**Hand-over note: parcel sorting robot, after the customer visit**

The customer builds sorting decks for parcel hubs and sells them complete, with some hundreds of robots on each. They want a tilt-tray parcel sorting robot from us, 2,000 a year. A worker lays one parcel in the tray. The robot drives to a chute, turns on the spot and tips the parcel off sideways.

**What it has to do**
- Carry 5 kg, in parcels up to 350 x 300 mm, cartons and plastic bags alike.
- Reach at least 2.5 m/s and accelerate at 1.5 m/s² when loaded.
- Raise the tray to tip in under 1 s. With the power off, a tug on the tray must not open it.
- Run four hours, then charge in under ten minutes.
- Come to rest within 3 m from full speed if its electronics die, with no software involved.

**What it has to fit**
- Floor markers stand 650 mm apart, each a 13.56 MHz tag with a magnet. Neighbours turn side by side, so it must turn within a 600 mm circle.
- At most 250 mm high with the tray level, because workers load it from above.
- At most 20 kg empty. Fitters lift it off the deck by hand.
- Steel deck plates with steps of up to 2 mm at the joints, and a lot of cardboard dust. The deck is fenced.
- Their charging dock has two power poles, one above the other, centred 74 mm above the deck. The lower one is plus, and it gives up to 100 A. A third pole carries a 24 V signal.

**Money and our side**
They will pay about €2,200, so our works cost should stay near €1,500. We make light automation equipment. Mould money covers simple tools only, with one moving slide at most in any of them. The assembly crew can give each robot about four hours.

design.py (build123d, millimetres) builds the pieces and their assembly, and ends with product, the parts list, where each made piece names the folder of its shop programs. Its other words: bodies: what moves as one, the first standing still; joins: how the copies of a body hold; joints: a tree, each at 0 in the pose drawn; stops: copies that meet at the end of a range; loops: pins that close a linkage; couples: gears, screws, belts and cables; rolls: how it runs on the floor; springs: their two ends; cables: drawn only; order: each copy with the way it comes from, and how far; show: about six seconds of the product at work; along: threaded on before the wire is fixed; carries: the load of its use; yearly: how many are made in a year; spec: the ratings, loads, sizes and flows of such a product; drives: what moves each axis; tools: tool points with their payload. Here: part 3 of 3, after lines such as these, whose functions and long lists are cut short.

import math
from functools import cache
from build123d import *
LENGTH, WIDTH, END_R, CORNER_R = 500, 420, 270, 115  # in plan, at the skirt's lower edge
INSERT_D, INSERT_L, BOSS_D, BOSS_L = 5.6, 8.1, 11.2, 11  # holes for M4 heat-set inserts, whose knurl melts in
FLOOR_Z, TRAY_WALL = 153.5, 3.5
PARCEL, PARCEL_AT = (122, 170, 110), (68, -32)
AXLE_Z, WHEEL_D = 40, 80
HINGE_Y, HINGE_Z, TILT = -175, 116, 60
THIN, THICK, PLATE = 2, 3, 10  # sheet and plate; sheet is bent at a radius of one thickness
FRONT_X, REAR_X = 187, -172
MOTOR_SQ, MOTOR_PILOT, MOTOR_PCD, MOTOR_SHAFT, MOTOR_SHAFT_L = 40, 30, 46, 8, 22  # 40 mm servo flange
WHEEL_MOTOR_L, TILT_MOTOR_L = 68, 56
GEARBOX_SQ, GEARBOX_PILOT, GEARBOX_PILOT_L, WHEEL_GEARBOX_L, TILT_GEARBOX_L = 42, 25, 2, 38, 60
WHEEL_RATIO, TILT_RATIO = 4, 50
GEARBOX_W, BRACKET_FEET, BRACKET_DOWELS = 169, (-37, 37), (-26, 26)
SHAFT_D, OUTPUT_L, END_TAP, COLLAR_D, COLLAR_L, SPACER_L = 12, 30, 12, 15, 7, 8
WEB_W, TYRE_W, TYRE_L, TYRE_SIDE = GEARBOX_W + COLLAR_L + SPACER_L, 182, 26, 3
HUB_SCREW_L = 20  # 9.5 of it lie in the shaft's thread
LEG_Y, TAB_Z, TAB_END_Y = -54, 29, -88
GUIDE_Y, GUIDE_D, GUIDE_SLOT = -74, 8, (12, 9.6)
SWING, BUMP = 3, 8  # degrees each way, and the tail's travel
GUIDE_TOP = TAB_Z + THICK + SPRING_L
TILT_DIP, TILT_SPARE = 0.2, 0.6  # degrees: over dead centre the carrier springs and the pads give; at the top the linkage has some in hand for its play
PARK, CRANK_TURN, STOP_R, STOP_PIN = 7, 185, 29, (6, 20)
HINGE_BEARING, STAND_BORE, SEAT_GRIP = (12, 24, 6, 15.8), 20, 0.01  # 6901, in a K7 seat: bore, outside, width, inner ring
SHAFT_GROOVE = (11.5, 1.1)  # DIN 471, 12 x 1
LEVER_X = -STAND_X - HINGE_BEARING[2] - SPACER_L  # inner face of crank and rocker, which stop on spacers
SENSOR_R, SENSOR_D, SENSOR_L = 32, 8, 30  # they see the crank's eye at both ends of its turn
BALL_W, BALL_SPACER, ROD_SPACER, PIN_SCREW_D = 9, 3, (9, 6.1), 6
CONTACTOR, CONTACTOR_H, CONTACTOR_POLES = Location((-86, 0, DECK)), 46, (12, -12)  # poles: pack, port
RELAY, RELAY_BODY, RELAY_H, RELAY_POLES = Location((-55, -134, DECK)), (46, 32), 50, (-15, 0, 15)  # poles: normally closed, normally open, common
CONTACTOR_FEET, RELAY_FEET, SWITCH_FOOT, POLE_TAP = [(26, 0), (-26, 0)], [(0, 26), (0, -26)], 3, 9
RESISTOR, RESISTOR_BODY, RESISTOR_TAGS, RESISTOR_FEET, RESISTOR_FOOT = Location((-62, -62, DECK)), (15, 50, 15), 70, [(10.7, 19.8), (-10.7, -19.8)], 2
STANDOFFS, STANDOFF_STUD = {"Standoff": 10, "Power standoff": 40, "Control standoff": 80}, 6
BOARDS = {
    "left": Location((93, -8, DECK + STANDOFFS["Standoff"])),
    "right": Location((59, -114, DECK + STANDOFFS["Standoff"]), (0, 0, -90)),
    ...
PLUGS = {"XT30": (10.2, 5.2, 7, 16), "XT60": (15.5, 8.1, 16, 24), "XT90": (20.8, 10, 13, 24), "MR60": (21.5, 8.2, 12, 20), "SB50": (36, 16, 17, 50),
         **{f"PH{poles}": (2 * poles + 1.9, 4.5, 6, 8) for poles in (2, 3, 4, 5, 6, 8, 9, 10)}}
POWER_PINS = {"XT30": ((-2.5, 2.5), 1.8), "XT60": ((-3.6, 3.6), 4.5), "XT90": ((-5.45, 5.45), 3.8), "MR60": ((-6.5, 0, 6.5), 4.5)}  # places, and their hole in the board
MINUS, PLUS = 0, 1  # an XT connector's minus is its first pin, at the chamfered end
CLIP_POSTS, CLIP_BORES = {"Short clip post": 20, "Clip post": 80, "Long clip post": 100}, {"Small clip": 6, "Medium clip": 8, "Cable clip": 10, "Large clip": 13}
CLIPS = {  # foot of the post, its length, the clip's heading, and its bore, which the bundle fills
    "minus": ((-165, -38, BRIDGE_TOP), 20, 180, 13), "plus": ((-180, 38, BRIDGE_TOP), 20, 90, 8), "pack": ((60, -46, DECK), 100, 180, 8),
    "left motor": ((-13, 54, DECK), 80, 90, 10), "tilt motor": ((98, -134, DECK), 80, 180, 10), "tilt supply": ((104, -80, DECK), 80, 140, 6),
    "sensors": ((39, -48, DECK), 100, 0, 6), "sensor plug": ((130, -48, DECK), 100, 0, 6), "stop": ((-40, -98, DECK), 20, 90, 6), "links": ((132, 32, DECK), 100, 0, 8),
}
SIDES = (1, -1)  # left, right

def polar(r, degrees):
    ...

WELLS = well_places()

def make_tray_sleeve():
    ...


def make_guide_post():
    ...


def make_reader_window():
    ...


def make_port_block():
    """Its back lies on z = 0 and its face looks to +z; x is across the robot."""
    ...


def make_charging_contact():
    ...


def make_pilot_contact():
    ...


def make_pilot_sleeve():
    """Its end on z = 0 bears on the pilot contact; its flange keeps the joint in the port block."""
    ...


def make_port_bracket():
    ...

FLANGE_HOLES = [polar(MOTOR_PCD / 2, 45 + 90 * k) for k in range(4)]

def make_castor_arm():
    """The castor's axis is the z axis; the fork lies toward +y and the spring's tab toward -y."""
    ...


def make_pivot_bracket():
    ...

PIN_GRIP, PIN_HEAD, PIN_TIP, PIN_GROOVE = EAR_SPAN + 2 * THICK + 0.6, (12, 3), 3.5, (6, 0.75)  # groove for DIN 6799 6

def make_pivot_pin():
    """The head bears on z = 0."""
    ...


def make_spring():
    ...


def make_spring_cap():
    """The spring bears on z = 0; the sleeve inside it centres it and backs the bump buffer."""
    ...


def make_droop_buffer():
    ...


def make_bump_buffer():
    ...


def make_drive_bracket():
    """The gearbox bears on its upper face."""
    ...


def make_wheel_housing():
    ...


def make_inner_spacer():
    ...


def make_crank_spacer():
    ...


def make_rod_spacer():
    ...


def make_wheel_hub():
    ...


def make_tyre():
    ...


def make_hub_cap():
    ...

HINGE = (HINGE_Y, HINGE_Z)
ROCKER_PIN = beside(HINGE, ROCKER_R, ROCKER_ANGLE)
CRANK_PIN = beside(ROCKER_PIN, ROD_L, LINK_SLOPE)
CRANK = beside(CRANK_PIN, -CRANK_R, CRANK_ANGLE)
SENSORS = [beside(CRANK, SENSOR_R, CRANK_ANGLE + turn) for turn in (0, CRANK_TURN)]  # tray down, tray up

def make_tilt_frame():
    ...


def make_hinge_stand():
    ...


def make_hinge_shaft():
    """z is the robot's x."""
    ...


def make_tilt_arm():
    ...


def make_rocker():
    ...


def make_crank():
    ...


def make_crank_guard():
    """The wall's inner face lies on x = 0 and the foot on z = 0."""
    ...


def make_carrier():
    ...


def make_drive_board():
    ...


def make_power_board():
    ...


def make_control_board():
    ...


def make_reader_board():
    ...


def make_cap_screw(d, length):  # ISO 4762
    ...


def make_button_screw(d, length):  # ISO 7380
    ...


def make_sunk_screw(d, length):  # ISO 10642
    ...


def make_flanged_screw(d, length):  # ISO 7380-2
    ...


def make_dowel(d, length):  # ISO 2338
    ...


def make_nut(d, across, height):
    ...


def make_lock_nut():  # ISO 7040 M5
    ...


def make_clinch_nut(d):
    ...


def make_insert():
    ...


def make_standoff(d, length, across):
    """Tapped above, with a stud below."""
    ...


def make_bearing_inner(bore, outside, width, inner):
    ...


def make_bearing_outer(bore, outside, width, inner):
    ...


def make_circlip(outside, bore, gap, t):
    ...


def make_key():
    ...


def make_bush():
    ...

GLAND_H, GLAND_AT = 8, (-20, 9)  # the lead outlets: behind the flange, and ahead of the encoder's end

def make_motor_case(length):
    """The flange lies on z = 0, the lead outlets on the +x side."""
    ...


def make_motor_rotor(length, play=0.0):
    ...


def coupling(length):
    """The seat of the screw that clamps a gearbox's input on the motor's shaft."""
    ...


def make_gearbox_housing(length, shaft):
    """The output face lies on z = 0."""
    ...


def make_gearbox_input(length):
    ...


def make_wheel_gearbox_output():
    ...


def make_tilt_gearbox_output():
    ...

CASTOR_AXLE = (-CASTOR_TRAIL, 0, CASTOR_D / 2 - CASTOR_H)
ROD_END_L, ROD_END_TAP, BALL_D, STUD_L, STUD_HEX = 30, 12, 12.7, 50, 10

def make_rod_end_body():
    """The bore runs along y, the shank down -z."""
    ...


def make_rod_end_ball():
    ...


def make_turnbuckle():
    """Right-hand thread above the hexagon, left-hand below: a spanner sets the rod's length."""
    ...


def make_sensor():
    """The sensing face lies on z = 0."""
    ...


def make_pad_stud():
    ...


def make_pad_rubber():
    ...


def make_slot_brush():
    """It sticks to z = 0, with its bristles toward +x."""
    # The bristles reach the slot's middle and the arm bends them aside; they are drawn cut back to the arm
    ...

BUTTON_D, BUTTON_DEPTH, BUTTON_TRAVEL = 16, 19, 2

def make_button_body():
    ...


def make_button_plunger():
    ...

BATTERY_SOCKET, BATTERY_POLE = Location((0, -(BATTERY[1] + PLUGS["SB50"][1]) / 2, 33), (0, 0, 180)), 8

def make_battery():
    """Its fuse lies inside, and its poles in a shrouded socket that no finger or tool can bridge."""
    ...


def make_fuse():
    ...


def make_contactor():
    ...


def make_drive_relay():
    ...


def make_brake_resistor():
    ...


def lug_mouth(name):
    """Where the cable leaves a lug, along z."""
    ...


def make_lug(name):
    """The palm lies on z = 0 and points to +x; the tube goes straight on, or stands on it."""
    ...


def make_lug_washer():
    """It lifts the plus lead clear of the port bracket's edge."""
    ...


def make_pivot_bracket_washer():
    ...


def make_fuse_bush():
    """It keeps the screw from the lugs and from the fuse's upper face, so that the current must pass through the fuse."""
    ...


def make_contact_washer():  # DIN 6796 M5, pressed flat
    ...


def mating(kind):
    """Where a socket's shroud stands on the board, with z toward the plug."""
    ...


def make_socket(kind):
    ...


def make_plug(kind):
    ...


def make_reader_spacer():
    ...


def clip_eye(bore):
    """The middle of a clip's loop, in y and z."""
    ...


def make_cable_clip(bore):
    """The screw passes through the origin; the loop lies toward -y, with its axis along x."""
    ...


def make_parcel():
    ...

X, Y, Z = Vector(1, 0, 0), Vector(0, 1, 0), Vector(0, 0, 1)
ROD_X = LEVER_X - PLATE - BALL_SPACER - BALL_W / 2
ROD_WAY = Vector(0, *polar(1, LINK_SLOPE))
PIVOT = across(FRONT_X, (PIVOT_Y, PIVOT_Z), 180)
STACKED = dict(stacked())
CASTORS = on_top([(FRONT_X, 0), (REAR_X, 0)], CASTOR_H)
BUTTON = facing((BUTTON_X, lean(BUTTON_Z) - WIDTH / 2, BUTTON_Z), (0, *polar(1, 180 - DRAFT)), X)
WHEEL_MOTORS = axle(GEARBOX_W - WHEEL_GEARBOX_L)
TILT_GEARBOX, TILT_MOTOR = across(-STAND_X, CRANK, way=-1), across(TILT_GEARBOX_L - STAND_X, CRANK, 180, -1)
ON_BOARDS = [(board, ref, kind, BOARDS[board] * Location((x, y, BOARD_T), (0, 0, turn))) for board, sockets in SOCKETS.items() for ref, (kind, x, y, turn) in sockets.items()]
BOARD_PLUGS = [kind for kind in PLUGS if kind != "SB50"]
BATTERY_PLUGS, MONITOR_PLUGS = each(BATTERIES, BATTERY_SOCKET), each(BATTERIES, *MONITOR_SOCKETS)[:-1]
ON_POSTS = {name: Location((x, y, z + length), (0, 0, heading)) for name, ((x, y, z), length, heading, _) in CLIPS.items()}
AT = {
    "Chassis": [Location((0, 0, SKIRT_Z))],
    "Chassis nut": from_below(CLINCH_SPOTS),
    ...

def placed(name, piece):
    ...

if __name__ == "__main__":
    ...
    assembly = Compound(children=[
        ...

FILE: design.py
        *placed("Pivot bracket", make_pivot_bracket()),  # Pivot bracket
        *placed("Pivot bracket washer", make_pivot_bracket_washer()),  # Pivot bracket washer
        *placed("Pivot bracket screw", make_button_screw(5, 10)),  # Pivot bracket screw
        *placed("Pivot pin", make_pivot_pin()),  # Pivot pin
        *placed("Pivot clip", make_circlip(12, PIN_GROOVE[0], 5.2, 0.7)),  # Pivot clip
        *placed("Pivot bush", make_bush()),  # Pivot bush
        *placed("Castor arm", make_castor_arm()),  # Castor arm
        *placed("Guide post", make_guide_post()),  # Guide post
        *placed("Droop buffer", make_droop_buffer()),  # Droop buffer
        *placed("Bump buffer", make_bump_buffer()),  # Bump buffer
        *placed("Spring", make_spring()),  # Spring
        *placed("Spring cap", make_spring_cap()),  # Spring cap
        *placed("Spring cap screw", make_button_screw(4, 10)),  # Spring cap screw
        *placed("Wheel motor", make_motor_case(WHEEL_MOTOR_L)),  # Wheel motor
        *placed("Wheel motor rotor", make_motor_rotor(WHEEL_MOTOR_L)),  # Wheel motor rotor
        *placed("Motor screw", make_cap_screw(4, 12)),  # Motor screw
        *placed("Wheel gearbox", make_gearbox_housing(WHEEL_GEARBOX_L, COLLAR_D)),  # Wheel gearbox
        *placed("Wheel gearbox input", make_gearbox_input(WHEEL_GEARBOX_L)),  # Wheel gearbox input
        *placed("Wheel gearbox output", make_wheel_gearbox_output()),  # Wheel gearbox output
        *placed("Coupling screw", make_cap_screw(3, 10)),  # Coupling screw
        *placed("Drive bracket", make_drive_bracket()),  # Drive bracket
        *placed("Wheel housing", make_wheel_housing()),  # Wheel housing
        *placed("Housing screw", make_button_screw(4, 8)),  # Housing screw
        *placed("Inner spacer", make_inner_spacer()),  # Inner spacer
        *placed("Key", make_key()),  # Key
        *placed("Wheel hub", make_wheel_hub()),  # Wheel hub
        *placed("Tyre", make_tyre()),  # Tyre
        *placed("Hub cap", make_hub_cap()),  # Hub cap
        *placed("Hub screw", make_sunk_screw(5, HUB_SCREW_L)),  # Hub screw
        *placed("Tilt frame", make_tilt_frame()),  # Tilt frame
        *placed("Hinge stand", make_hinge_stand()),  # Hinge stand
        *placed("Stand screw", make_button_screw(5, 12)),  # Stand screw
        *placed("Hinge bearing inner", make_bearing_inner(*HINGE_BEARING)),  # Hinge bearing inner
        *placed("Hinge bearing outer", make_bearing_outer(*HINGE_BEARING)),  # Hinge bearing outer
        *placed("Hinge shaft", make_hinge_shaft()),  # Hinge shaft
        *placed("Shaft circlip", make_circlip(15.7, SHAFT_GROOVE[0], 2.6, 1)),  # Shaft circlip
        *placed("Tilt arm", make_tilt_arm()),  # Tilt arm
        *placed("Rocker", make_rocker()),  # Rocker
        *placed("Crank", make_crank()),  # Crank
        *placed("Crank bearing inner", make_bearing_inner(*HINGE_BEARING)),  # Crank bearing inner
        *placed("Crank bearing outer", make_bearing_outer(*HINGE_BEARING)),  # Crank bearing outer
        *placed("Crank spacer", make_crank_spacer()),  # Crank spacer
        *placed("Stop pin", make_dowel(*STOP_PIN)),  # Stop pin
        *placed("Clamp screw", make_cap_screw(4, 20)),  # Clamp screw
        *placed("Tilt gearbox", make_gearbox_housing(TILT_GEARBOX_L, SHAFT_D)),  # Tilt gearbox
        *placed("Tilt gearbox input", make_gearbox_input(TILT_GEARBOX_L)),  # Tilt gearbox input
        *placed("Tilt gearbox output", make_tilt_gearbox_output()),  # Tilt gearbox output
        *placed("Tilt motor", make_motor_case(TILT_MOTOR_L)),  # Tilt motor
        *placed("Tilt motor rotor", make_motor_rotor(TILT_MOTOR_L)),  # Tilt motor rotor
        *placed("Gearbox screw", make_button_screw(4, 16)),  # Gearbox screw
        *placed("Rod end", make_rod_end_body()),  # Rod end
        *placed("Rod end ball", make_rod_end_ball()),  # Rod end ball
        *placed("Rod spacer", make_rod_spacer()),  # Rod spacer
        *placed("Reverse rod end", make_rod_end_body()),  # Reverse rod end
        *placed("Reverse rod end ball", make_rod_end_ball()),  # Reverse rod end ball
        *placed("Pin screw", make_cap_screw(PIN_SCREW_D, 20)),  # Pin screw
        *placed("Rod", make_turnbuckle()),  # Rod
        *placed("Rod nut", make_nut(6, 10, 3)),  # Rod nut
        *placed("Reverse rod nut", make_nut(6, 10, 3)),  # Reverse rod nut
        *placed("Crank guard", make_crank_guard()),  # Crank guard
        *placed("Guard screw", make_button_screw(5, 8)),  # Guard screw
        *placed("Tray sensor", make_sensor()),  # Tray sensor
        *placed("Sensor nut", make_nut(SENSOR_D, 13, 4)),  # Sensor nut
        *placed("Carrier", make_carrier()),  # Carrier
        *placed("Carrier nut", make_clinch_nut(5)),  # Carrier nut
        *placed("Carrier screw", make_button_screw(5, 12)),  # Carrier screw
        *placed("Tray sleeve", make_tray_sleeve()),  # Tray sleeve
        *placed("Tray screw", make_sunk_screw(5, 12)),  # Tray screw
        *placed("Battery", make_battery()),  # Battery
        *placed("Battery screw", make_flanged_screw(5, 12)),  # Battery screw
        *placed("Battery plug", make_plug("SB50")),  # Battery plug
        *placed("Monitor plug", make_plug("PH4")),  # Monitor plug
        *placed("Drive fuse", make_fuse()),  # Drive fuse
        *placed("Fuse bush", make_fuse_bush()),  # Fuse bush
        *placed("Contact washer", make_contact_washer()),  # Contact washer
        *placed("Drive fuse screw", make_cap_screw(5, 30)),  # Drive fuse screw
        *placed("Drive relay", make_drive_relay()),  # Drive relay
        *placed("Brake resistor", make_brake_resistor()),  # Brake resistor
        *placed("Resistor screw", make_button_screw(3, 6)),  # Resistor screw
        *placed("Contactor", make_contactor()),  # Contactor
        *placed("Contactor screw", make_cap_screw(4, 8)),  # Contactor screw
        *placed("Pole screw", make_cap_screw(5, 10)),  # Pole screw
        *placed("Lug washer", make_lug_washer()),  # Lug washer
        *placed("Heavy lug", make_lug("Heavy lug")),  # Heavy lug
        *placed("Upright lug", make_lug("Upright lug")),  # Upright lug
        *placed("Power lug", make_lug("Power lug")),  # Power lug
        *placed("Light lug", make_lug("Light lug")),  # Light lug
        *placed("Sense lug", make_lug("Sense lug")),  # Sense lug
        *placed("Port bracket", make_port_bracket()),  # Port bracket
        *placed("Port nut", make_clinch_nut(4)),  # Port nut
        *placed("Port bracket screw", make_button_screw(4, 6)),  # Port bracket screw
        *placed("Port block", make_port_block()),  # Port block
        *placed("Port screw", make_flanged_screw(4, 10)),  # Port screw
        *placed("Charging contact", make_charging_contact()),  # Charging contact
        *placed("Pilot contact", make_pilot_contact()),  # Pilot contact
        *placed("Pilot sleeve", make_pilot_sleeve()),  # Pilot sleeve
        *placed("Contact screw", make_button_screw(5, 12)),  # Contact screw
        *placed("Lug screw", make_cap_screw(5, 16)),  # Lug screw
        *placed("Contact nut", make_lock_nut()),  # Contact nut
        *placed("Drive board", make_drive_board()),  # Drive board
        *placed("Power board", make_power_board()),  # Power board
        *placed("Control board", make_control_board()),  # Control board
        *placed("Reader board", make_reader_board()),  # Reader board
        *placed("Standoff", make_standoff(3, STANDOFFS["Standoff"], 5.5)),  # Standoff
        *placed("Power standoff", make_standoff(3, STANDOFFS["Power standoff"], 5.5)),  # Power standoff
        *placed("Control standoff", make_standoff(3, STANDOFFS["Control standoff"], 5.5)),  # Control standoff

        *placed("Board screw", make_button_screw(3, 6)),  # Board screw
        *placed("Reader window", make_reader_window()),  # Reader window
        *placed("Reader spacer", make_reader_spacer()),  # Reader spacer
        *placed("Reader screw", make_button_screw(3, 10)),  # Reader screw
        *placed("XT30 socket", make_socket("XT30")),  # XT30 socket
        *placed("XT30 plug", make_plug("XT30")),  # XT30 plug
        *placed("XT60 socket", make_socket("XT60")),  # XT60 socket
        *placed("XT60 plug", make_plug("XT60")),  # XT60 plug
        *placed("XT90 socket", make_socket("XT90")),  # XT90 socket
        *placed("XT90 plug", make_plug("XT90")),  # XT90 plug
        *placed("MR60 socket", make_socket("MR60")),  # MR60 socket
        *placed("MR60 plug", make_plug("MR60")),  # MR60 plug
        *placed("PH2 socket", make_socket("PH2")),  # PH2 socket
        *placed("PH2 plug", make_plug("PH2")),  # PH2 plug
        *placed("PH3 socket", make_socket("PH3")),  # PH3 socket
        *placed("PH3 plug", make_plug("PH3")),  # PH3 plug
        *placed("PH4 socket", make_socket("PH4")),  # PH4 socket
        *placed("PH4 plug", make_plug("PH4")),  # PH4 plug
        *placed("PH5 socket", make_socket("PH5")),  # PH5 socket
        *placed("PH5 plug", make_plug("PH5")),  # PH5 plug
        *placed("PH6 socket", make_socket("PH6")),  # PH6 socket
        *placed("PH6 plug", make_plug("PH6")),  # PH6 plug
        *placed("PH8 socket", make_socket("PH8")),  # PH8 socket
        *placed("PH8 plug", make_plug("PH8")),  # PH8 plug
        *placed("PH9 socket", make_socket("PH9")),  # PH9 socket
        *placed("PH9 plug", make_plug("PH9")),  # PH9 plug
        *placed("PH10 socket", make_socket("PH10")),  # PH10 socket
        *placed("PH10 plug", make_plug("PH10")),  # PH10 plug
        *placed("Short clip post", make_standoff(4, CLIP_POSTS["Short clip post"], 7)),  # Short clip post
        *placed("Clip post", make_standoff(4, CLIP_POSTS["Clip post"], 7)),  # Clip post
        *placed("Long clip post", make_standoff(4, CLIP_POSTS["Long clip post"], 7)),  # Long clip post
        *placed("Small clip", make_cable_clip(CLIP_BORES["Small clip"])),  # Small clip
        *placed("Medium clip", make_cable_clip(CLIP_BORES["Medium clip"])),  # Medium clip
        *placed("Cable clip", make_cable_clip(CLIP_BORES["Cable clip"])),  # Cable clip
        *placed("Large clip", make_cable_clip(CLIP_BORES["Large clip"])),  # Large clip
        *placed("Clip screw", make_button_screw(4, 8)),  # Clip screw
        *placed("Skirt screw", make_flanged_screw(4, 10)),  # Skirt screw
        *placed("Insert", make_insert()),  # Insert
        *placed("Shell screw", make_flanged_screw(4, 10)),  # Shell screw
        *placed("Rest pad stud", make_pad_stud()),  # Rest pad stud
        *placed("Rest pad", make_pad_rubber()),  # Rest pad
        *placed("Pad nut", make_nut(4, 7, 2)),  # Pad nut
        *placed("Slot brush", make_slot_brush()),  # Slot brush
        *placed("Button", make_button_body()),  # Button
        *placed("Button plunger", make_button_plunger()),  # Button plunger
        *placed("Button nut", make_nut(BUTTON_D, 18, 3)),  # Button nut
        *placed("Parcel", make_parcel()),  # Parcel
    ])


# ======== The product ========

def every(*names):
    return [f"{name}-{k + 1}" for name in names for k in range(len(AT[name]))]


def some(name, *numbers):
    return [f"{name}-{k}" for k in numbers]


def half(k, *names):
    """The copies of side k: 0 is left or front, 1 is right or rear."""
    return [copy for name in names for copy in every(name)[k * len(AT[name]) // 2:(k + 1) * len(AT[name]) // 2]]


def xyz(*v):
    return [round(a, 3) for a in Vector(*v)]


def unit(bought, material, finish, grams, *threads, **more):
    return {"bought": bought, "material": material, "finish": finish, "grams": grams, **({"threads": list(threads)} if threads else {}), **more}


def thread(d, start, end, male=False, pitch=None, **more):
    return {"male": male, "d": d, "pitch": pitch or {3: 0.5, 4: 0.7, 5: 0.8, 6: 1}[d], "from": xyz(start), "to": xyz(end), **more}


def gearbox_threads(length):
    return [thread(4, (x, y, a), (x, y, b)) for x, y in FLANGE_HOLES for a, b in ((0, -10), (-length, 10 - length))]


def coupling_thread(length):
    return thread(3, *[(coupling(length) * Pos(0, 0, z)).position for z in (-3.5, -11)])


def standoff_threads(d, length):
    return thread(d, (0, 0, -d / 4), (0, 0, -STANDOFF_STUD), male=True), thread(d, (0, 0, length), (0, 0, length - 2 * d))


def pole_threads(height, poles):
    return [thread(5, (x, 0, height), (x, 0, height - POLE_TAP)) for x in poles]


def patched(kind, d, length, grams, finish="stainless steel", head=0):
    """A screw that locks dry."""
    return unit(f"{kind} M{d} x {length}, A2, with nylon locking patch DIN 267-28", "stainless steel 304", finish, grams, thread(d, (0, 0, -head), (0, 0, -length), male=True))


BLACK = "#141416 plastic"
WHEEL_MOTOR = "brushless servo motor, 40 mm flange, 24 V 100 W 3000 rpm 0.32 N m, 18 A peak, 1000-line encoder and Hall sensors"
TILT_MOTOR_NAME = "brushless servo motor, 40 mm flange, 24 V 60 W 3000 rpm 0.19 N m, 10 A peak, 1000-line encoder and Hall sensors"
WHEEL_GEARBOX = f"planetary gearbox 42 mm, {WHEEL_RATIO}:1, one stage, 9 N m, 600 N radial, 12 mm keyed shaft"
TILT_GEARBOX_NAME = f"planetary gearbox 42 mm, {TILT_RATIO}:1, two stages, 15 N m, 600 N radial, 12 mm keyed shaft"
CASTOR = "swivel castor, top plate 60 x 60, 50 x 20 rubber on sealed ball bearings, 40 kg, for 12 km/h"
ROD_END, REVERSE_ROD_END = (f"female rod end M6, {hand}-hand, bore 6, 6.8 kN" for hand in ("right", "left"))
ROD_END_THREAD = (6, (0, 0, -ROD_END_L), (0, 0, ROD_END_TAP - ROD_END_L))
REST_PAD = "rubber foot with stud 15 x 6, M4 x 10, 9 kg"
POWER_BUTTON = "latching push button 16 mm, low profile, stainless, 24 V 2 A"
PLUG_NAMES = {"XT30": "XT30U power connector, 2 poles, 15 A, 30 A peak", "XT60": "XT60 power connector, 2 poles, 30 A, 60 A peak", "XT90": "XT90PW right-angle power connector, 2 poles, 45 A, 90 A peak",
              "MR60": "MR60 motor connector, 3 poles, 30 A, 60 A peak", **{kind: f"JST PH connector, {kind[2:]} poles, 2 A" for kind in PLUGS if kind[:2] == "PH"}}
SUNK, FLANGED = "countersunk socket screw ISO 10642", "flanged button head screw ISO 7380-2"
# Screws between metal pieces go in with medium thread lock, unless they have a spring washer or a lock nut.
# That liquid cracks ABS and PC, so screws through these have a dry nylon patch; those whose flanges bear on plastic take 0.4 N m.
STANDARD = {
    "CLINCH M4": ["Port nut", "Standoff nut"], "CLINCH M5": ["Chassis nut", "Carrier nut"], "CLINCH M6": ["Castor nut"],
    "ISO7380 M3x6": ["Board screw", "Resistor screw"], "ISO7380 M4x6": ["Brush screw", "Port bracket screw"], "ISO7380 M4x8": ["Clip screw", "Housing screw"],
    "ISO7380 M4x10": ["Spring cap screw"], "ISO7380 M4x16": ["Gearbox screw"],
    "ISO7380 M5x8": ["Bridge screw", "Guard screw"], "ISO7380 M5x10": ["Pivot bracket screw"], "ISO7380 M5x12": ["Stand screw", "Carrier screw"], "ISO7380 M6x10": ["Castor screw"],
    "ISO4762 M3x10": ["Coupling screw"], "ISO4762 M4x8": ["Contactor screw"], "ISO4762 M4x12": ["Motor screw"], "ISO4762 M4x20": ["Clamp screw"],
    "ISO4762 M5x10": ["Pole screw"], "ISO4762 M5x30": ["Drive fuse screw"], "ISO4762 M6x20": ["Pin screw"],
    "TAPPING 3.5x13": ["Cup screw"], "ISO2338 4x10": ["Dowel"], "ISO2338 6x20": ["Stop pin"],
    "ISO7040 M5": ["Contact nut"], "ISO4035 M4": ["Pad nut"], "ISO4035 M6": ["Rod nut"], "ISO4035 M8x1": ["Sensor nut"], "DIN6799 6": ["Pivot clip"],
    "BEARING 6901": ["Hinge bearing inner", "Hinge bearing outer", "Crank bearing inner", "Crank bearing outer"],
}
MADE = [
    ("ABS", "#f5b80f plastic", ["Tray"]), ("PC-ABS", BLACK, ["Shell", "Skirt"]), ("PC-ABS V0", BLACK, ["Port block", "Castor cup"]), ("TPU", "black rubber", ["Tyre"]),
    ("acetal (POM)", "white plastic", ["Spring cap"]), ("rubber NBR", "black rubber", ["Droop buffer", "Bump buffer"]), ("PC", "clear", ["Reader window"]),
    ("aluminium 6061-T6", "black anodised aluminium", ["Chassis", "Drive bracket", "Carrier", "Tilt arm", "Hinge stand"]),
    ("aluminium 6061-T6", "aluminium", ["Tilt frame", "Post", "Wheel hub", "Hub cap"]), ("aluminium 6061-T6", "#f5b80f anodised aluminium", ["Tray sleeve"]),
    ("aluminium 5052-H32", "aluminium", ["Crank guard"]), ("aluminium 5052-H32", "black anodised aluminium", ["Wheel housing"]),
    ("mild steel S235", "zinc steel", ["Castor bridge", "Castor arm", "Pivot bracket", "Port bracket"]),
    ("structural steel S355", "zinc steel", ["Crank", "Rocker"]),
    ("free-cutting steel 11SMnPb30", "blackened steel", ["Pivot pin", "Guide post", "Inner spacer", "Crank spacer", "Rod spacer"]),
    ("hardened shaft steel", "blackened steel", ["Hinge shaft"]), ("spring steel", "zinc steel", ["Spring"]),
    ("copper", "silver", ["Charging contact", "Pilot contact"]), ("brass C360", "brass", ["Pilot sleeve"]), ("FR4", "green plastic", ["Drive board", "Power board", "Control board", "Reader board"]),
]
PIECES = {
    **{name: {"folder": name.lower().replace(" ", "_"), "material": material, "finish": finish} for material, finish, names in MADE for name in names},
    **{name: {"bought": size} for size, names in STANDARD.items() for name in names},
    "Hub screw": patched(SUNK, 5, HUB_SCREW_L, 3.3, head=3.1), "Tray screw": patched(SUNK, 5, 12, 2.2, head=3.1),
    "Shell screw": patched(FLANGED, 4, 10, 1.7, "blackened steel"), "Skirt screw": patched(FLANGED, 4, 10, 1.7, "blackened steel"), "Port screw": patched(FLANGED, 4, 10, 1.7, "blackened steel"),
    "Battery screw": patched(FLANGED, 5, 12, 3.2), "Reader screw": patched("button head screw ISO 7380", 3, 10, 0.75),
    "Insert": unit("knurled heat-set insert M4 x 8.1 for a 5.6 hole, brass", "brass", "brass", 0.9, thread(4, (0, 0, 0), (0, 0, -INSERT_L))),
    "Contact screw": {"bought": "ISO7380 M5x12", "finish": "blackened steel"},
    "Lug screw": {"bought": "ISO4762 M5x16", "finish": "blackened steel"},
    "Wheel motor": unit(WHEEL_MOTOR, "aluminium", "black paint", 330), "Wheel motor rotor": unit(WHEEL_MOTOR, "steel", "steel", 90),
    "Tilt motor": unit(TILT_MOTOR_NAME, "aluminium", "black paint", 260), "Tilt motor rotor": unit(TILT_MOTOR_NAME, "steel", "steel", 70),
    "Wheel gearbox": unit(WHEEL_GEARBOX, "steel", "steel", 220, *gearbox_threads(WHEEL_GEARBOX_L)),
    "Wheel gearbox input": unit(WHEEL_GEARBOX, "steel", "steel", 40, coupling_thread(WHEEL_GEARBOX_L)),
    "Wheel gearbox output": unit(WHEEL_GEARBOX, "steel", "steel", 73, thread(5, (0, 0, OUTPUT_L), (0, 0, OUTPUT_L - END_TAP))),
    "Tilt gearbox": unit(TILT_GEARBOX_NAME, "steel", "steel", 380, *gearbox_threads(TILT_GEARBOX_L)),
    "Tilt gearbox input": unit(TILT_GEARBOX_NAME, "steel", "steel", 70, coupling_thread(TILT_GEARBOX_L)), "Tilt gearbox output": unit(TILT_GEARBOX_NAME, "steel", "steel", 64),
    "Castor plate": unit(CASTOR, "steel", "zinc steel", 86), "Castor fork": unit(CASTOR, "steel", "zinc steel", 93), "Castor wheel": unit(CASTOR, "rubber", "grey rubber", 50),
    "Rod end": unit(ROD_END, "steel", "zinc steel", 19.6, thread(*ROD_END_THREAD)), "Rod end ball": unit(ROD_END, "steel", "steel", 5.4),
    "Reverse rod end": unit(REVERSE_ROD_END, "steel", "zinc steel", 19.6, thread(*ROD_END_THREAD, hand="left")), "Reverse rod end ball": unit(REVERSE_ROD_END, "steel", "steel", 5.4),
    "Reverse rod nut": unit("thin hexagon nut M6, left-hand, ISO 4035", "steel", "zinc steel", 1.4, thread(6, (0, 0, 0), (0, 0, 3), hand="left")),
    "Rod": unit("turnbuckle stud M6 x 50, right and left-hand, hexagon 8", "steel", "zinc steel", 11.5,
                thread(6, (0, 0, STUD_HEX / 2), (0, 0, STUD_L / 2), male=True), thread(6, (0, 0, -STUD_HEX / 2), (0, 0, -STUD_L / 2), male=True, hand="left")),
    "Key": unit("parallel key DIN6885 A 4 x 4 x 10, steel C45", "steel C45", "steel", 1.15),
    "Pivot bush": unit("flanged plain bush 8 x 10 x 5.5, flange 15, plastic", "acetal (POM)", "dark grey plastic", 0.37),
    "Pivot bracket washer": unit("plain washer ISO 7089 M5, 5.3 x 10 x 1", "steel", "zinc steel", 0.44),
    "Shaft circlip": unit("shaft circlip DIN 471 12 x 1, groove 11.5 x 1.1", "spring steel", "blackened steel", 0.5, flexible=True),
    "Rest pad stud": unit(REST_PAD, "steel", "zinc steel", 2.5, thread(4, (0, 0, 0), (0, 0, 10), male=True)), "Rest pad": unit(REST_PAD, "rubber", "black rubber", 1.6),
    **{name: unit(f"male-female hexagon standoff M3 x {length} + {STANDOFF_STUD}, 5.5 across flats, brass", "brass", "brass", round(0.22 * length, 1), *standoff_threads(3, length))
       for name, length in STANDOFFS.items()},
    **{name: unit(f"male-female hexagon standoff M4 x {length} + {STANDOFF_STUD}, 7 across flats, steel", "steel", "zinc steel", round(0.33 * length, 1), *standoff_threads(4, length))
       for name, length in CLIP_POSTS.items()},
    "Reader spacer": unit("round nylon spacer 3.2 x 6 x 3", "PA6", "white plastic", 0.07),
    **{name: unit(f"nylon P-clip for a {bore} mm bundle, M4", "PA6", "black plastic", bore / 10) for name, bore in CLIP_BORES.items()},
    "Slot brush": unit("self-adhesive brush strip 8 x 3, nylon bristles, 122 long", "PA6", "black plastic", 3.5),
    "Earthing brush": unit("antistatic carbon fibre brush 30 mm, aluminium holder", "aluminium", "dark grey paint", 3),
    "Tray sensor": unit("inductive proximity sensor M8 x 1 x 30, 2 mm range, NPN, 5 to 30 V", "stainless steel 304", "stainless steel", 10, thread(SENSOR_D, (0, 0, 0.4), (0, 0, SENSOR_L - 3), male=True, pitch=1)),
    "Button": unit(POWER_BUTTON, "stainless steel 304", "stainless steel", 9, thread(BUTTON_D, (0, 0, 0), (0, 0, -11), male=True, pitch=1)),
    "Button plunger": unit(POWER_BUTTON, "stainless steel 304", "stainless steel", 2.4),
    "Button nut": unit("panel nut M16 x 1, 18 across flats", "brass", "nickel", 2, thread(BUTTON_D, (0, 0, 0), (0, 0, 3), pitch=1)),
    "Battery": unit("lithium titanate battery module 5S, 11.5 V 10 Ah, 100 A charge, with 125 A fuse, protection, thermistor, self-powered monitor with isolated CAN, and SB50 socket", "ABS", "#24489c plastic", 2800),
    "Battery plug": unit("SB50 battery connector, 2 poles, 120 A with 16 mm2, cable plug", "PC", "grey plastic", 32),
    "Monitor plug": unit(f"{PLUG_NAMES['PH4']}, cable plug", "PA6", "white plastic", 0.4),
    "Drive fuse": unit("battery terminal fuse 40 A 58 V", "ceramic", "white plastic", 18),
    "Fuse bush": unit("insulating shoulder bush for M5, 6.2 x 6, flange 11 x 2", "phenolic laminate", "brown plastic", 0.3),
    "Contact washer": unit("conical spring washer M5, DIN 6796, 5.3 x 11 x 1.2", "spring steel", "zinc steel", 0.7),
    "Contactor": unit("sealed DC contactor 100 A, 24 V 3 W coil", "PA6", "black plastic", 175, *pole_threads(CONTACTOR_H, CONTACTOR_POLES)),
    "Drive relay": unit("DC changeover power relay 80 A, break before make, 24 V 3 W coil", "PA6", "black plastic", 130, *pole_threads(RELAY_H, RELAY_POLES)),
    "Brake resistor": unit("wirewound resistor in aluminium housing, size HS50, 0.68 ohm", "aluminium", "gold anodised aluminium", 32),
    "Heavy lug": unit("bare ring terminal 16 mm2, M6", "copper", "tin", 4.9), "Upright lug": unit("bare ring terminal 16 mm2, M6, angled 90 degrees", "copper", "tin", 6),
    "Power lug": unit("bare ring terminal 6 mm2, M6", "copper", "tin", 2.4), "Light lug": unit("bare ring terminal 2.5 mm2, M6", "copper", "tin", 1.3),
    "Sense lug": unit("bare ring terminal 1 mm2, M5", "copper", "tin", 0.7), "Lug washer": unit("copper washer 5.3 x 12 x 2", "copper", "tin", 1.6),
    **{f"{kind} {part}": unit(f"{name}, {words}", "PA6", "#e8c020 plastic" if kind in POWER_PINS else "white plastic", {"XT30": 1.2, "XT60": 3.5, "XT90": 7, "MR60": 4}.get(kind, 0.4))
       for kind, name in PLUG_NAMES.items() for part, words in (("socket", "board socket"), ("plug", "cable plug"))},
    "Parcel": unit("small carton, packed", "card", "#b98a55 paint", 400, prop=True),
}

HANDS, ENDS, CASTOR_SEATS = ("left", "right"), ("front", "rear"), ("Castor arm-1", "Castor bridge-1")
BOARD_COPIES = dict(zip(BOARDS, every("Drive board", "Power board", "Control board", "Reader board")))
SOCKET_COPIES = [(board, f"{kind} socket-{[k for _, _, k, _ in ON_BOARDS[:n + 1]].count(kind)}") for n, (board, _, kind, _) in enumerate(ON_BOARDS)]

BODIES = {"body": ["Chassis-1"]}
JOINTS, STOPS, COUPLES, SPRINGS, DRIVES = [], [], [], [], []


def hinge(name, on, at, axis, copies, **more):
    BODIES[name] = copies
    JOINTS.append({"name": name, "type": "hinge", "on": on, "moves": name, "at": xyz(at), "axis": xyz(axis), **more})


for k, (hand, s) in enumerate(zip(HANDS, SIDES)):
    wheel, rotor = f"{hand} wheel", f"{hand} wheel rotor"
    hinge(wheel, "body", (0, s * WEB_W, AXLE_Z), Y, [f"Key-{k + 1}", f"Inner spacer-{k + 1}", *half(k, "Wheel gearbox output", "Wheel hub", "Tyre", "Hub cap", "Hub screw")])
    hinge(rotor, "body", (0, s * (GEARBOX_W - WHEEL_GEARBOX_L), AXLE_Z), Y, [*half(k, "Wheel motor rotor", "Wheel gearbox input"), f"Coupling screw-{k + 1}"])
    COUPLES.append({"follows": rotor, "drive": wheel, "ratio": WHEEL_RATIO, "between": half(k, "Wheel gearbox input", "Wheel gearbox output"), "unit": True})
    DRIVES.append({"joint": wheel, "by": half(k, "Wheel motor", "Wheel motor rotor"), "rated": 1.2, "peak": 3.6, "speed": 3000 * 6 // WHEEL_RATIO, "brake": False})
hinge("suspension", "body", PIVOT.position, -X, [*every("Castor arm", "Pivot bush"), *half(0, "Castor nut", "Castor screw", "Castor plate", "Castor cup", "Cup screw")],
      range=[-SWING, SWING], holds_by="load", lifted=True)
STOPS += [{"joint": "suspension", "at": at, "between": ["Castor arm-1", stop]} for at, stop in ((-SWING, "Droop buffer-1"), (SWING, "Bump buffer-1"))]
SPRINGS.append({"copy": "Spring-1", "from": ["suspension", [FRONT_X, GUIDE_Y, TAB_Z + THICK]], "to": ["body", [FRONT_X, GUIDE_Y, GUIDE_TOP]]})
for k, (end, on) in enumerate(zip(ENDS, ("suspension", "body"))):
    hinge(f"{end} castor swivel", on, CASTORS[k].position, Z, half(k, "Castor fork"))
    hinge(f"{end} castor wheel", f"{end} castor swivel", CASTORS[k].position + CASTOR_AXLE, Y, half(k, "Castor wheel"))
hinge("crank", "body", (LEVER_X, *CRANK), X, [*every("Crank", "Tilt gearbox output", "Crank bearing inner", "Crank spacer", "Rod end ball"), "Clamp screw-4", "Key-6", "Pin screw-1", "Rod spacer-1"],
      range=[0, CRANK_TURN])
hinge("tilt rotor", "body", TILT_MOTOR.position, X, [*every("Tilt motor rotor", "Tilt gearbox input"), "Coupling screw-3"])
hinge("rod", "crank", (ROD_X, *CRANK_PIN), X, every("Rod", "Rod nut", "Rod end", "Reverse rod nut", "Reverse rod end"))
hinge("tray", "body", (0, *HINGE), X, [*every("Tray", "Tray sleeve", "Tray screw", "Carrier", "Carrier nut", "Carrier screw", "Tilt arm", "Hinge shaft", "Hinge bearing inner", "Shaft circlip", "Rocker"),
                                        *some("Key", 3, 4, 5), *some("Clamp screw", 1, 2, 3), "Inner spacer-3", "Pin screw-2", "Rod spacer-2", "Reverse rod end ball-1"], range=[-TILT_DIP, TILT + TILT_SPARE])
STOPS += [{"joint": "tray", "at": 0, "between": ["Tray-1", "Rest pad-1"]}, {"joint": "crank", "at": 0, "between": ["Crank-1", "Stop pin-1"]}]
COUPLES.append({"follows": "tilt rotor", "drive": "crank", "ratio": TILT_RATIO, "between": every("Tilt gearbox input", "Tilt gearbox output"), "unit": True})
DRIVES.append({"joint": "crank", "by": every("Tilt motor", "Tilt motor rotor"), "rated": 6.5, "peak": 13, "speed": 3000 * 6 // TILT_RATIO, "brake": False})
BODIES.update({"button": ["Button plunger-1"], "parcel": ["Parcel-1"]})
PARCEL_SLIDE = 230
JOINTS += [
    {"name": "button", "type": "slide", "on": "body", "moves": "button", "at": xyz(BUTTON.position), "axis": xyz(-Plane(BUTTON).z_dir), "range": [0, BUTTON_TRAVEL]},
    # The parcel lies loose and slides out over the curved lip
    {"name": "parcel", "type": "slide", "on": "tray", "moves": "parcel", "at": [*PARCEL_AT, FLOOR_Z], "axis": xyz(0, *polar(1, 160)), "range": [0, PARCEL_SLIDE], "loose": True},
]

JOINS = [
    *[[piece, "Chassis-1", "press"] for piece in every("Chassis nut", "Dowel")],
    *[[nut, "Carrier-1", "press"] for nut in every("Carrier nut")],
    *[[nut, seat, "press"] for k, seat in enumerate(CASTOR_SEATS) for nut in half(k, "Castor nut")],
    *[[nut, "Castor bridge-1", "press"] for nut in every("Standoff nut")],
    *[[nut, "Port bracket-1", "press"] for nut in every("Port nut")],
    *[[insert, "Skirt-1" if n < len(WELLS) else "Shell-1", "press"] for n, insert in enumerate(every("Insert"))],
    *[[bush, "Castor arm-1", "press"] for bush in every("Pivot bush")], *[[buffer, "Guide post-1", "press"] for buffer in every("Droop buffer", "Bump buffer")],
    *[[*half(k, "Tyre", "Wheel hub"), "overmould"] for k in (0, 1)],
    *[[*half(k, "Wheel motor rotor", "Wheel gearbox input"), "clamp"] for k in (0, 1)], ["Tilt motor rotor-1", "Tilt gearbox input-1", "clamp"],
    ["Hinge bearing outer-1", "Hinge stand-1", "press"], *[[piece, "Tilt frame-1", "press"] for piece in ("Hinge bearing outer-2", "Crank bearing outer-1", "Stop pin-1")],
    *[[ring_, "Hinge shaft-1", "press"] for ring_ in every("Hinge bearing inner")], ["Crank bearing inner-1", "Tilt gearbox output-1", "press"],
    *[[lever_, "Hinge shaft-1", "clamp"] for lever_ in every("Tilt arm", "Rocker")], ["Crank-1", "Tilt gearbox output-1", "clamp"],
    *[[brush, "Shell-1", "glue"] for brush in every("Slot brush")],
    *[[socket, BOARD_COPIES[board], "solder"] for board, socket in SOCKET_COPIES],
    *[[socket.replace("socket", "plug"), socket, "press"] for _, socket in SOCKET_COPIES],
    *[[plug_, f"Battery-{module}", "press"] for plug_, module in zip(every("Battery plug", "Monitor plug"), (1, 2, 1, 1, 2))],
]


# ---- Order of assembly

def put(copies, way=Z, travel=40):
    return {"put": [copies] if isinstance(copies, str) else copies, "from": xyz(way), "travel": travel}


def group(name, first, *steps):
    return {"group": name, "steps": [{"put": [first] if isinstance(first, str) else first}, *steps]}


def axis_of(copy, name="z_dir"):
    piece, number = copy.rsplit("-", 1)
    return getattr(Plane(AT[piece][int(number) - 1]), name)


def drive_in(copies, travel=30):
    """Screws, nuts and plugs that all go in along their own axis."""
    copies = [copies] if isinstance(copies, str) else copies
    return put(copies, axis_of(copies[0]), travel)


def castor_steps(k, *pressed):
    name = f"{ENDS[k]} castor"
    return [group(name, CASTOR_SEATS[k], put(half(k, "Castor nut")), *[drive_in(copy, 10) for copy in pressed], put(half(k, "Castor cup"), -Z, 70), drive_in(half(k, "Cup screw")),
                  put(half(k, "Castor plate", "Castor fork", "Castor wheel"), -Z, 90), drive_in(half(k, "Castor screw"), 80)),
            put(f"@{name}", Z, 90)]


def gearbox_screws(k):
    return drive_in(every("Gearbox screw")[4 * k:4 * k + 4])


def wheel_drive_steps(k):
    hand, out, n = HANDS[k], Y * SIDES[k], k + 1
    return [
        group(f"{hand} tyre", f"Wheel hub-{n}", {"put": [f"Tyre-{n}"], "in_place": "poured"}),
        group(f"{hand} drive", f"Drive bracket-{n}", put(half(k, "Wheel gearbox", "Wheel gearbox input", "Wheel gearbox output"), -out, 60), gearbox_screws(k),
              put(half(k, "Wheel motor", "Wheel motor rotor"), -out), drive_in(some("Motor screw", 2 * k + 1, 2 * k + 2), 80), drive_in(f"Coupling screw-{n}"),
              put(f"Inner spacer-{n}", out), put(f"Key-{n}"), put(f"@{hand} tyre", out), put(f"Hub cap-{n}", out), drive_in(f"Hub screw-{n}"),
              put(f"Wheel housing-{n}", Z, 80), *[drive_in(screw_) for screw_ in half(k, "Housing screw")]),
        put(f"@{hand} drive", Z, 100),
    ]


def tilt_steps():
    """The rod is set on the bench until the arms lie level; the rest pads take up what is left."""
    return [
        group("frame", "Tilt frame-1", put(half(1, "Hinge bearing inner", "Hinge bearing outer"), X), put(every("Crank bearing inner", "Crank bearing outer"), X), put("Stop pin-1", -X),
              put(every("Tilt gearbox", "Tilt gearbox input", "Tilt gearbox output"), X), gearbox_screws(2), put("Crank spacer-1", -X), drive_in("Key-6"),
              put(every("Tilt motor", "Tilt motor rotor"), X), drive_in(some("Motor screw", 5, 6), 70), drive_in("Coupling screw-3"), put(every("Tray sensor"), X), put(every("Sensor nut"), X)),
        group("stand", "Hinge stand-1", put(half(0, "Hinge bearing inner", "Hinge bearing outer"), -X)),
        group("link", "Rod-1", put("Rod nut-1", ROD_WAY), put("Reverse rod nut-1", -ROD_WAY), put(every("Rod end", "Rod end ball"), ROD_WAY),
              put(every("Reverse rod end", "Reverse rod end ball"), -ROD_WAY)),
        group("tilt", "Hinge shaft-1", put("Shaft circlip-3", X, 60), put("Shaft circlip-4", -X, 80), drive_in(some("Key", 3, 4)), put("Tilt arm-1", X, 60), put("Tilt arm-2", -X, 80),
              drive_in(some("Clamp screw", 1, 2)), put("Shaft circlip-1", X), put("Shaft circlip-2", -X), put("@frame", -X, 150), put("@stand", X),
              put("Inner spacer-3", -X), drive_in("Key-5"), put(every("Rocker", "Crank"), -X),
              drive_in("Clamp screw-3"), drive_in("Clamp screw-4"), put(every("Rod spacer"), -X), put("@link", -X), drive_in(every("Pin screw"))),
        put("@tilt", Z, 140),
    ]


def terminal_steps(way, *terminals):
    """The lugs and washers of these poles, one after the other."""
    names = [name for _, name in STACKED]
    return [put(f"{name}-{names[:n + 1].count(name)}", way) for n, (terminal, name) in enumerate(STACKED) if terminal in terminals]


def board_steps(name):
    return [group(f"{name} board", BOARD_COPIES[name], put([socket for board, socket in SOCKET_COPIES if board == name])), put(f"@{name} board", Z, 120)]


def clip_steps(names):
    seats = [ON_POSTS[name] for name in names]
    clips = [f"{kind}-{k + 1}" for kind in CLIP_BORES for k, at in enumerate(AT[kind]) if at in seats]
    return [put(clips), drive_in([f"Clip screw-{k + 1}" for k, name in enumerate(CLIPS) if name in names])]


ORDER = [
    {"put": ["Chassis-1"]}, put(every("Chassis nut"), -Z), put(every("Dowel")),
    put("Reader window-1"), put(every("Reader spacer")), *board_steps("reader"), drive_in(every("Reader screw")),
    put(every("Post", "Guide post"), Z, 90), put("Droop buffer-1", Z, 90), put("Pivot bracket-1", Z, 90), put(every("Pivot bracket washer"), Z, 90), drive_in(every("Pivot bracket screw"), 90),
    *castor_steps(0, *every("Pivot bush")), drive_in("Pivot pin-1", 70), put("Pivot clip-1", Z, 20),
    put("Bump buffer-1", Z, 70), put("Spring-1", Z, 70), put("Spring cap-1", Z, 70), drive_in("Spring cap screw-1"),
    *castor_steps(1, every("Standoff nut")), drive_in(every("Bridge screw"), 70),
    put(every(*STANDOFFS, *CLIP_POSTS), Z, 110), *[step for name in list(BOARDS)[:-1] for step in board_steps(name)], drive_in(every("Board screw"), 80),
    put(every("Contactor", "Drive relay", "Brake resistor"), Z, 130), drive_in(every("Contactor screw", "Resistor screw"), 130),
    *terminal_steps(Z, "pack", "port", "brake", "feed", "bus"), drive_in(every("Drive fuse screw", "Pole screw"), 70),
    *wheel_drive_steps(0), *wheel_drive_steps(1), put(every(*[f"{kind} plug" for kind in BOARD_PLUGS if kind != "XT90"]), Z, 110), drive_in("XT90 plug-1", 15),
    *clip_steps(["stop"]), *tilt_steps(), *clip_steps([name for name in CLIPS if name != "stop"]),
    # Drives and tilt stand on their dowels; all screws from below go in at this one station
    drive_in(every("Stand screw")), put("Earthing brush-1", -Z), drive_in("Brush screw-1"),
    put("Crank guard-1", Z, 140), drive_in(every("Guard screw"), 130),
    group("contacts", "Port block-1", put(every("Charging contact", "Pilot contact"), X), drive_in("Pilot sleeve-1"), drive_in(every("Contact screw", "Lug screw")),
          *terminal_steps(X, "minus", "plus", "pilot"), drive_in(every("Contact nut"))),
    group("port bracket", "Port bracket-1", drive_in(every("Port nut"))), put("@port bracket", Z, 100), drive_in(every("Port bracket screw"), 100), put("@contacts", -X, 60), drive_in(every("Port screw")),
    put(every("Battery"), Z, 130), drive_in(every("Battery screw"), 130),
    # The pack's plugs go in last and come out first, so that every terminal is dead while a tool is on it
    *[drive_in(plug_, 12) for plug_ in every("Monitor plug")], put(every("Battery plug"), Z, 90),
    group("skirt", "Skirt-1", put(every("Insert")[:len(WELLS)]), drive_in(every("Button", "Button plunger")), drive_in("Button nut-1")),
    put("@skirt", Z, 140), drive_in(every("Skirt screw"), 50),
    *[group(f"{end} pad", half(k, "Rest pad stud", "Rest pad"), put(half(k, "Pad nut"), -Z)) for k, end in enumerate(ENDS)],
    group("shell", "Shell-1", put(every("Insert")[len(WELLS):]), *[put(f"@{end} pad") for end in ENDS], put(every("Slot brush"), -Z, 50)),
    put("@shell", Z, 60), drive_in(every("Shell screw"), 60),
    group("carrier", "Carrier-1", put(every("Carrier nut"), -Z)), put("@carrier"), drive_in(every("Carrier screw")),
    # With the tray tipped, the pads lie open: they are screwed up until the parked tray touches them, and locked
    put("Tray-1"), put(every("Tray sleeve"), Z, 70), drive_in(every("Tray screw"), 70), put("Parcel-1", Z, 70),
]

# ---- Harness

def lead(d, colour, *corners):
    """A cable along straight runs, with bends of a little over three diameters."""
    corners = [Vector(c) for c in corners]
    runs = [(b - a).normalized() for a, b in zip(corners, corners[1:])]
    stations = [(corners[0], runs[0])]
    for corner, before, after in zip(corners[1:], runs, runs[1:]):
        half_turn, r = math.radians(before.get_angle(after)) / 2, 3.1 * d
        back, middle = r * math.tan(half_turn), corner + (after - before).normalized() * (r / math.cos(half_turn) - r)
        stations += [(corner - before * back, before), *[(middle, (before + after).normalized())] * (half_turn > 0.4), (corner + after * back, after)]
    stations.append((corners[-1], runs[-1]))
    stations = [s for s, last in zip(stations, [None, *stations]) if last is None or (s[0] - last[0]).length > 1]
    return {"d": d, "finish": f"{colour} rubber", "through": [["body", xyz(p), xyz(way)] for p, way in stations]}


def out_of(point, way, length):
    return [Vector(point), Vector(point) + Vector(way) * length]


def lug(terminal, name, length):
    at = STACKED[terminal, name] * lug_mouth(name)
    return out_of(at.position, Plane(at).z_dir, length)


def riser(at, kind, up_to, pole):
    top = (at * Pos(pole, 0, PLUGS[kind][3])).position
    return [top, Vector(top.X, top.Y, up_to)]


def plug(board, ref, up_to, pole=0):
    return next(riser(at, kind, up_to, pole) for b, r, kind, at in ON_BOARDS if (b, r) == (board, ref))


def xt(ref, pole, length):
    """Out of one pole of an XT plug on the power board."""
    kind, at = next((kind, at * mating(kind)) for b, r, kind, at in ON_BOARDS if (b, r) == ("power", ref))
    return out_of((at * Pos(POWER_PINS[kind][0][pole], 0, PLUGS[kind][3])).position, Plane(at).z_dir, length)


def pack(module, sign, up_to):
    return riser(BATTERY_PLUGS[module], "SB50", up_to, sign * BATTERY_POLE)


def monitor(k, length):
    return [(MONITOR_PLUGS[k] * Pos(0, 0, PLUGS["PH4"][3] + z)).position for z in (0, length)]


def gland(motor, z, way, length):
    """Leads leave a motor's outlets sideways along x, or straight."""
    at = (motor * Pos(MOTOR_SQ / 2 + GLAND_H / 2, 0, z)).position
    return out_of(at + way * (8 if way == X else GLAND_H / 2), way, length)


def clip(name, dy, dz, *along):
    """Corners on a line through a clip's loop, dy and dz off its middle."""
    y, z = clip_eye(CLIPS[name][3])
    return [(ON_POSTS[name] * Pos(x, y + dy, z + dz)).position for x in along]


HEAVY, POWER, LIGHT, PAIR, PHASES, MULTI, SIGNAL, THIN_WIRE = 8, 5, 3.6, 6, 5.5, 4, 3, 2  # diameters; the first five are 16, 6, 2.5, 2 x 1.5 and 3 x 1.5 mm2
COILS = [(RELAY * Pos(18, RELAY_BODY[1] / 2, 24)).position, (CONTACTOR * Pos(0, -19, 24)).position]
TAGS = [(RESISTOR * Pos(0, -s * RESISTOR_TAGS / 2, RESISTOR_BODY[2] / 2)).position for s in SIDES]
SENSOR_END = LEVER_X + 1 + SENSOR_L
PHASE_AT, WHEEL_ENCODER_AT, TILT_ENCODER_AT = GLAND_AT[0], GLAND_AT[1] - WHEEL_MOTOR_L, GLAND_AT[1] - TILT_MOTOR_L

# Rails
#   Pack: two modules in series, 23 V nominal, 27 V full; their own 125 A fuses guard the 16 mm2 leads. Pulling their plugs makes every terminal dead.
#   Charge: 100 A for six minutes from the port, whose lower contact is plus, through the contactor. Its coil (power board J8, 2 A fuse) needs both the dock's 24 V
#     on the pilot contact and the controller's permit, which ends when the monitors report a full or hot pack, and before the robot drives off. With the button off
#     nothing charges. The pilot also feeds the logic, so a flat pack charges too; it breaks 8 mm before the blades part.
#   Drives: 23 V, 16 A rated and 46 A peak, through the 40 A fuse, the drive relay and 6 mm2 to power board J1 (XT90). The relay closes on 10 ohm, 2.8 A at most;
#     after 0.1 s the bus's 2.2 mF are full, and the controller bridges the resistors with the bus switch, which it opens again before the relay drops.
#     J2, J3 and J4 (XT60), fused at 20, 20 and 15 A, feed J1 of the left, right and tilt drive boards, which take 18, 18 and 10 A at their peak.
#   Logic: 23 V, 0.5 A from the 40 A fuse to power board J5 and a 2 A fuse, or from the pilot, then through the button (J6);
#     5 V, 0.7 A from its converter to the control board (J9 to J1) and on to the reader.
# Stops
#   The button feeds the logic and the relay's coil (J7). With the coil dead, the relay takes the drives off the pack and lays the 0.68 ohm brake resistor across them.
#   The motors then brake through their bridges' diodes, with no supply and no program: 16 A and 42 N a tyre at 3.1 m/s, at rest in about 2.9 m at the full 25 kg.
#   The bus switch opens with the logic too, so that a stuck relay leaves the drives only on the 10 ohm; the bus's voltage shows that fault, and bars the next start.
#   When the radio's permission to move is lost, the controller brakes into the pack at 3.5 m/s2, and drops the relay at standstill.
# Loads and inputs
#   Each motor: three phases from J2 (MR60) of its drive board; encoder and Hall sensors to J3. No holding brakes: the deck is level, and the parked crank locks the tray.
#   The tilt drive is held to 1 N m while the tray comes down, and backs off if it lags. Near dead centre that is no guard for a finger: the tray tips only inside the deck's fence, and the controller keeps its motor still at the loading places.
#   Control board: CAN to the drives' J4 (J2, J3, J4) and both battery monitors (J5), marker reader (J6), tray-down and tray-up sensors (J7).
#   The modules are in series and their monitors share the CAN lead's ground, so each monitor's CAN side is isolated from its cells.
CABLES = [
    lead(HEAVY, "red", *pack(1, 1, 123), (-25, -3, 123), *lug("pack", "Heavy lug", 25)[::-1]),
    lead(HEAVY, "blue", *pack(1, -1, 123), *pack(0, 1, 123)[::-1]),
    lead(HEAVY, "black", *pack(0, -1, 124), *clip("pack", 0, 0, -37, 8), (-137, -24, 103), *lug("minus", "Upright lug", 24)[::-1]),
    lead(HEAVY, "red", *lug("port", "Upright lug", 38), *clip("plus", 0, 0, -26, 31), *lug("plus", "Heavy lug", 35)[::-1]),
    lead(POWER, "red", *lug("pack", "Power lug", 10), *lug("feed", "Power lug", 66)[::-1]),
    lead(POWER, "red", *lug("bus", "Power lug", 66), (-40, -38, 96), (-46, 14, 96), (-60, 26, 92), *xt("J1", PLUS, 16)[::-1]),
    lead(POWER, "black", *lug("minus", "Power lug", 21), (-187, -46, 79), *clip("minus", 0, -4, 16, -11), (-120, -11, 87), (-95, -10, 100), (-60, 14, 100), *xt("J1", MINUS, 16)[::-1]),
    lead(LIGHT, "orange", *lug("brake", "Light lug", 13), (-71, -104, 51), *out_of(TAGS[0], -Y, 14)[::-1]),
    lead(LIGHT, "black", *out_of(TAGS[1], Y, 16), (-50, -14, 50), (-50, -24, 84), *xt("J5", MINUS, 12)[::-1]),
    lead(LIGHT, "red", *lug("pack", "Light lug", 6), *xt("J5", PLUS, 14)[::-1]),
    lead(PAIR, "red", *plug("power", "J2", 122), (64, 0, 122), *plug("left", "J1", 70)[::-1]),
    lead(PAIR, "red", *plug("power", "J3", 86), (30, -55, 121), *plug("right", "J1", 77)[::-1]),
    lead(PAIR, "red", *plug("power", "J4", 99), (60, -22, 99), *clip("tilt supply", 0, 0, 14, -14), *plug("tilt", "J1", 84)[::-1]),
    lead(PHASES, "black", *gland(WHEEL_MOTORS[0], PHASE_AT, Z, 36), *clip("left motor", 0, 2.2, 30, -34), (45, 24, 100), *plug("left", "J2", 80)[::-1]),
    lead(MULTI, "grey", *gland(WHEEL_MOTORS[0], WHEEL_ENCODER_AT, Z, 29.5), *clip("left motor", 0, -2.7, -44), (40, 2, 90), (70, -12, 76), *plug("left", "J3", 62)[::-1]),
    lead(PHASES, "black", *gland(WHEEL_MOTORS[1], PHASE_AT, X, 20), *plug("right", "J2", 70)[::-1]),
    lead(MULTI, "grey", *gland(WHEEL_MOTORS[1], WHEEL_ENCODER_AT, X, 30), *plug("right", "J3", 57)[::-1]),
    lead(PHASES, "black", *gland(TILT_MOTOR, PHASE_AT, -Y, 23), *clip("tilt motor", 2.2, 0, 18, -14), *plug("tilt", "J2", 88)[::-1]),
    lead(MULTI, "grey", *gland(TILT_MOTOR, TILT_ENCODER_AT, -Y, 16), *clip("tilt motor", -2.7, 0, 6, -13), *plug("tilt", "J3", 37)[::-1]),
    lead(SIGNAL, "black", *out_of(COILS[0], Y, 3), *clip("stop", 1.5, 0, -7, 15), (-27, -64, 68), *plug("power", "J7", 77)[::-1]),
    lead(SIGNAL, "black", *out_of((BUTTON * Pos(0, 0, -BUTTON_DEPTH)).position, Y, 29), *clip("stop", -1.5, 0, -59, 17), (-14, -60, 73), *plug("power", "J6", 73)[::-1]),
    lead(SIGNAL, "black", *out_of(COILS[1], -Y, 10), (-52, -34, 44), (-48, -36, 74), *plug("power", "J8", 76, -3)[::-1]),
    lead(THIN_WIRE, "orange", *lug("pilot", "Sense lug", 8), *clip("minus", -4.4, -2.2, 16, -20), (-90, -22, 92), *plug("power", "J8", 82, 4)[::-1]),

    lead(SIGNAL, "grey", *out_of((SENSOR_END, *SENSORS[0]), X, 29), (-26, -104, 125), *clip("sensors", -1.5, 0, -26), *clip("sensor plug", -1.5, 0, 19), *plug("control", "J7", 118, -3)[::-1]),
    lead(SIGNAL, "grey", *out_of((SENSOR_END, *SENSORS[1]), X, 22), *clip("sensors", 1.5, 0, -24), *clip("sensor plug", 1.5, 0, 14), *plug("control", "J7", 124, 3)[::-1]),
    lead(SIGNAL, "blue", *plug("control", "J2", 114), (134, -26, 112), (118, -44, 70), *plug("left", "J4", 56)[::-1]),
    lead(SIGNAL, "blue", *plug("control", "J3", 114), *clip("tilt motor", -0.9, 3.3, -22, 30), (59, -98, 86), *plug("right", "J4", 46)[::-1]),
    lead(SIGNAL, "blue", *plug("control", "J4", 116), *plug("tilt", "J4", 100)[::-1]),
    lead(SIGNAL, "blue", *plug("control", "J5", 119), *monitor(0, 16)[::-1]),
    lead(SIGNAL, "blue", *monitor(1, 14), *monitor(2, 14)[::-1]),
    lead(MULTI, "grey", *plug("control", "J6", 115), *clip("links", -2, 0, 11, -7), *plug("reader", "J1", 106)[::-1]),
    lead(MULTI, "grey", *plug("control", "J1", 118), *clip("links", 2, 0, 10, -18), (75, 17, 105), *plug("power", "J9", 110)[::-1]),
]

product = {
    "name": "Tilt-tray parcel sorting robot",
    "yearly": 2000,
    "pieces": PIECES, "bodies": BODIES, "joins": JOINS, "joints": JOINTS, "stops": STOPS, "couples": COUPLES, "springs": SPRINGS, "drives": DRIVES,
    "loops": [{"between": ["rod", "tray"], "at": xyz(ROD_X, *ROCKER_PIN), "axis": xyz(X)}],
    "rolls": {"along": xyz(X), "wheels": [*[[f"{hand} wheel", f"Tyre-{k + 1}"] for k, hand in enumerate(HANDS)], *[[f"{end} castor wheel", f"Castor wheel-{k + 1}"] for k, end in enumerate(ENDS)]]},
    "tools": [{"on": "Tray-1", "at": [0, 0, FLOOR_Z], "payload_kg": 5}],
    "carries": [{"on": ["Tray-1"], "newtons": 50}],
    "cables": CABLES,
    "order": ORDER,
    "show": [
        {"move": {"roll": 1300}, "seconds": 3},
        {"move": {"crank": 125}, "seconds": 1},
        {"move": {"crank": CRANK_TURN, "parcel": PARCEL_SLIDE}, "seconds": 1.2},
        {"move": {"crank": CRANK_TURN}, "seconds": 0.8},
    ],
    "spec": {"size": [LENGTH, WIDTH, None], "grams": 15000, "volts": 24, "watts": 260, "run_hours": 4,
             "work": [{"drive": "crank", "by": "motor", "out": "tray", "travel": TILT, "newtons": 13000, "rated": 6500}]},
}
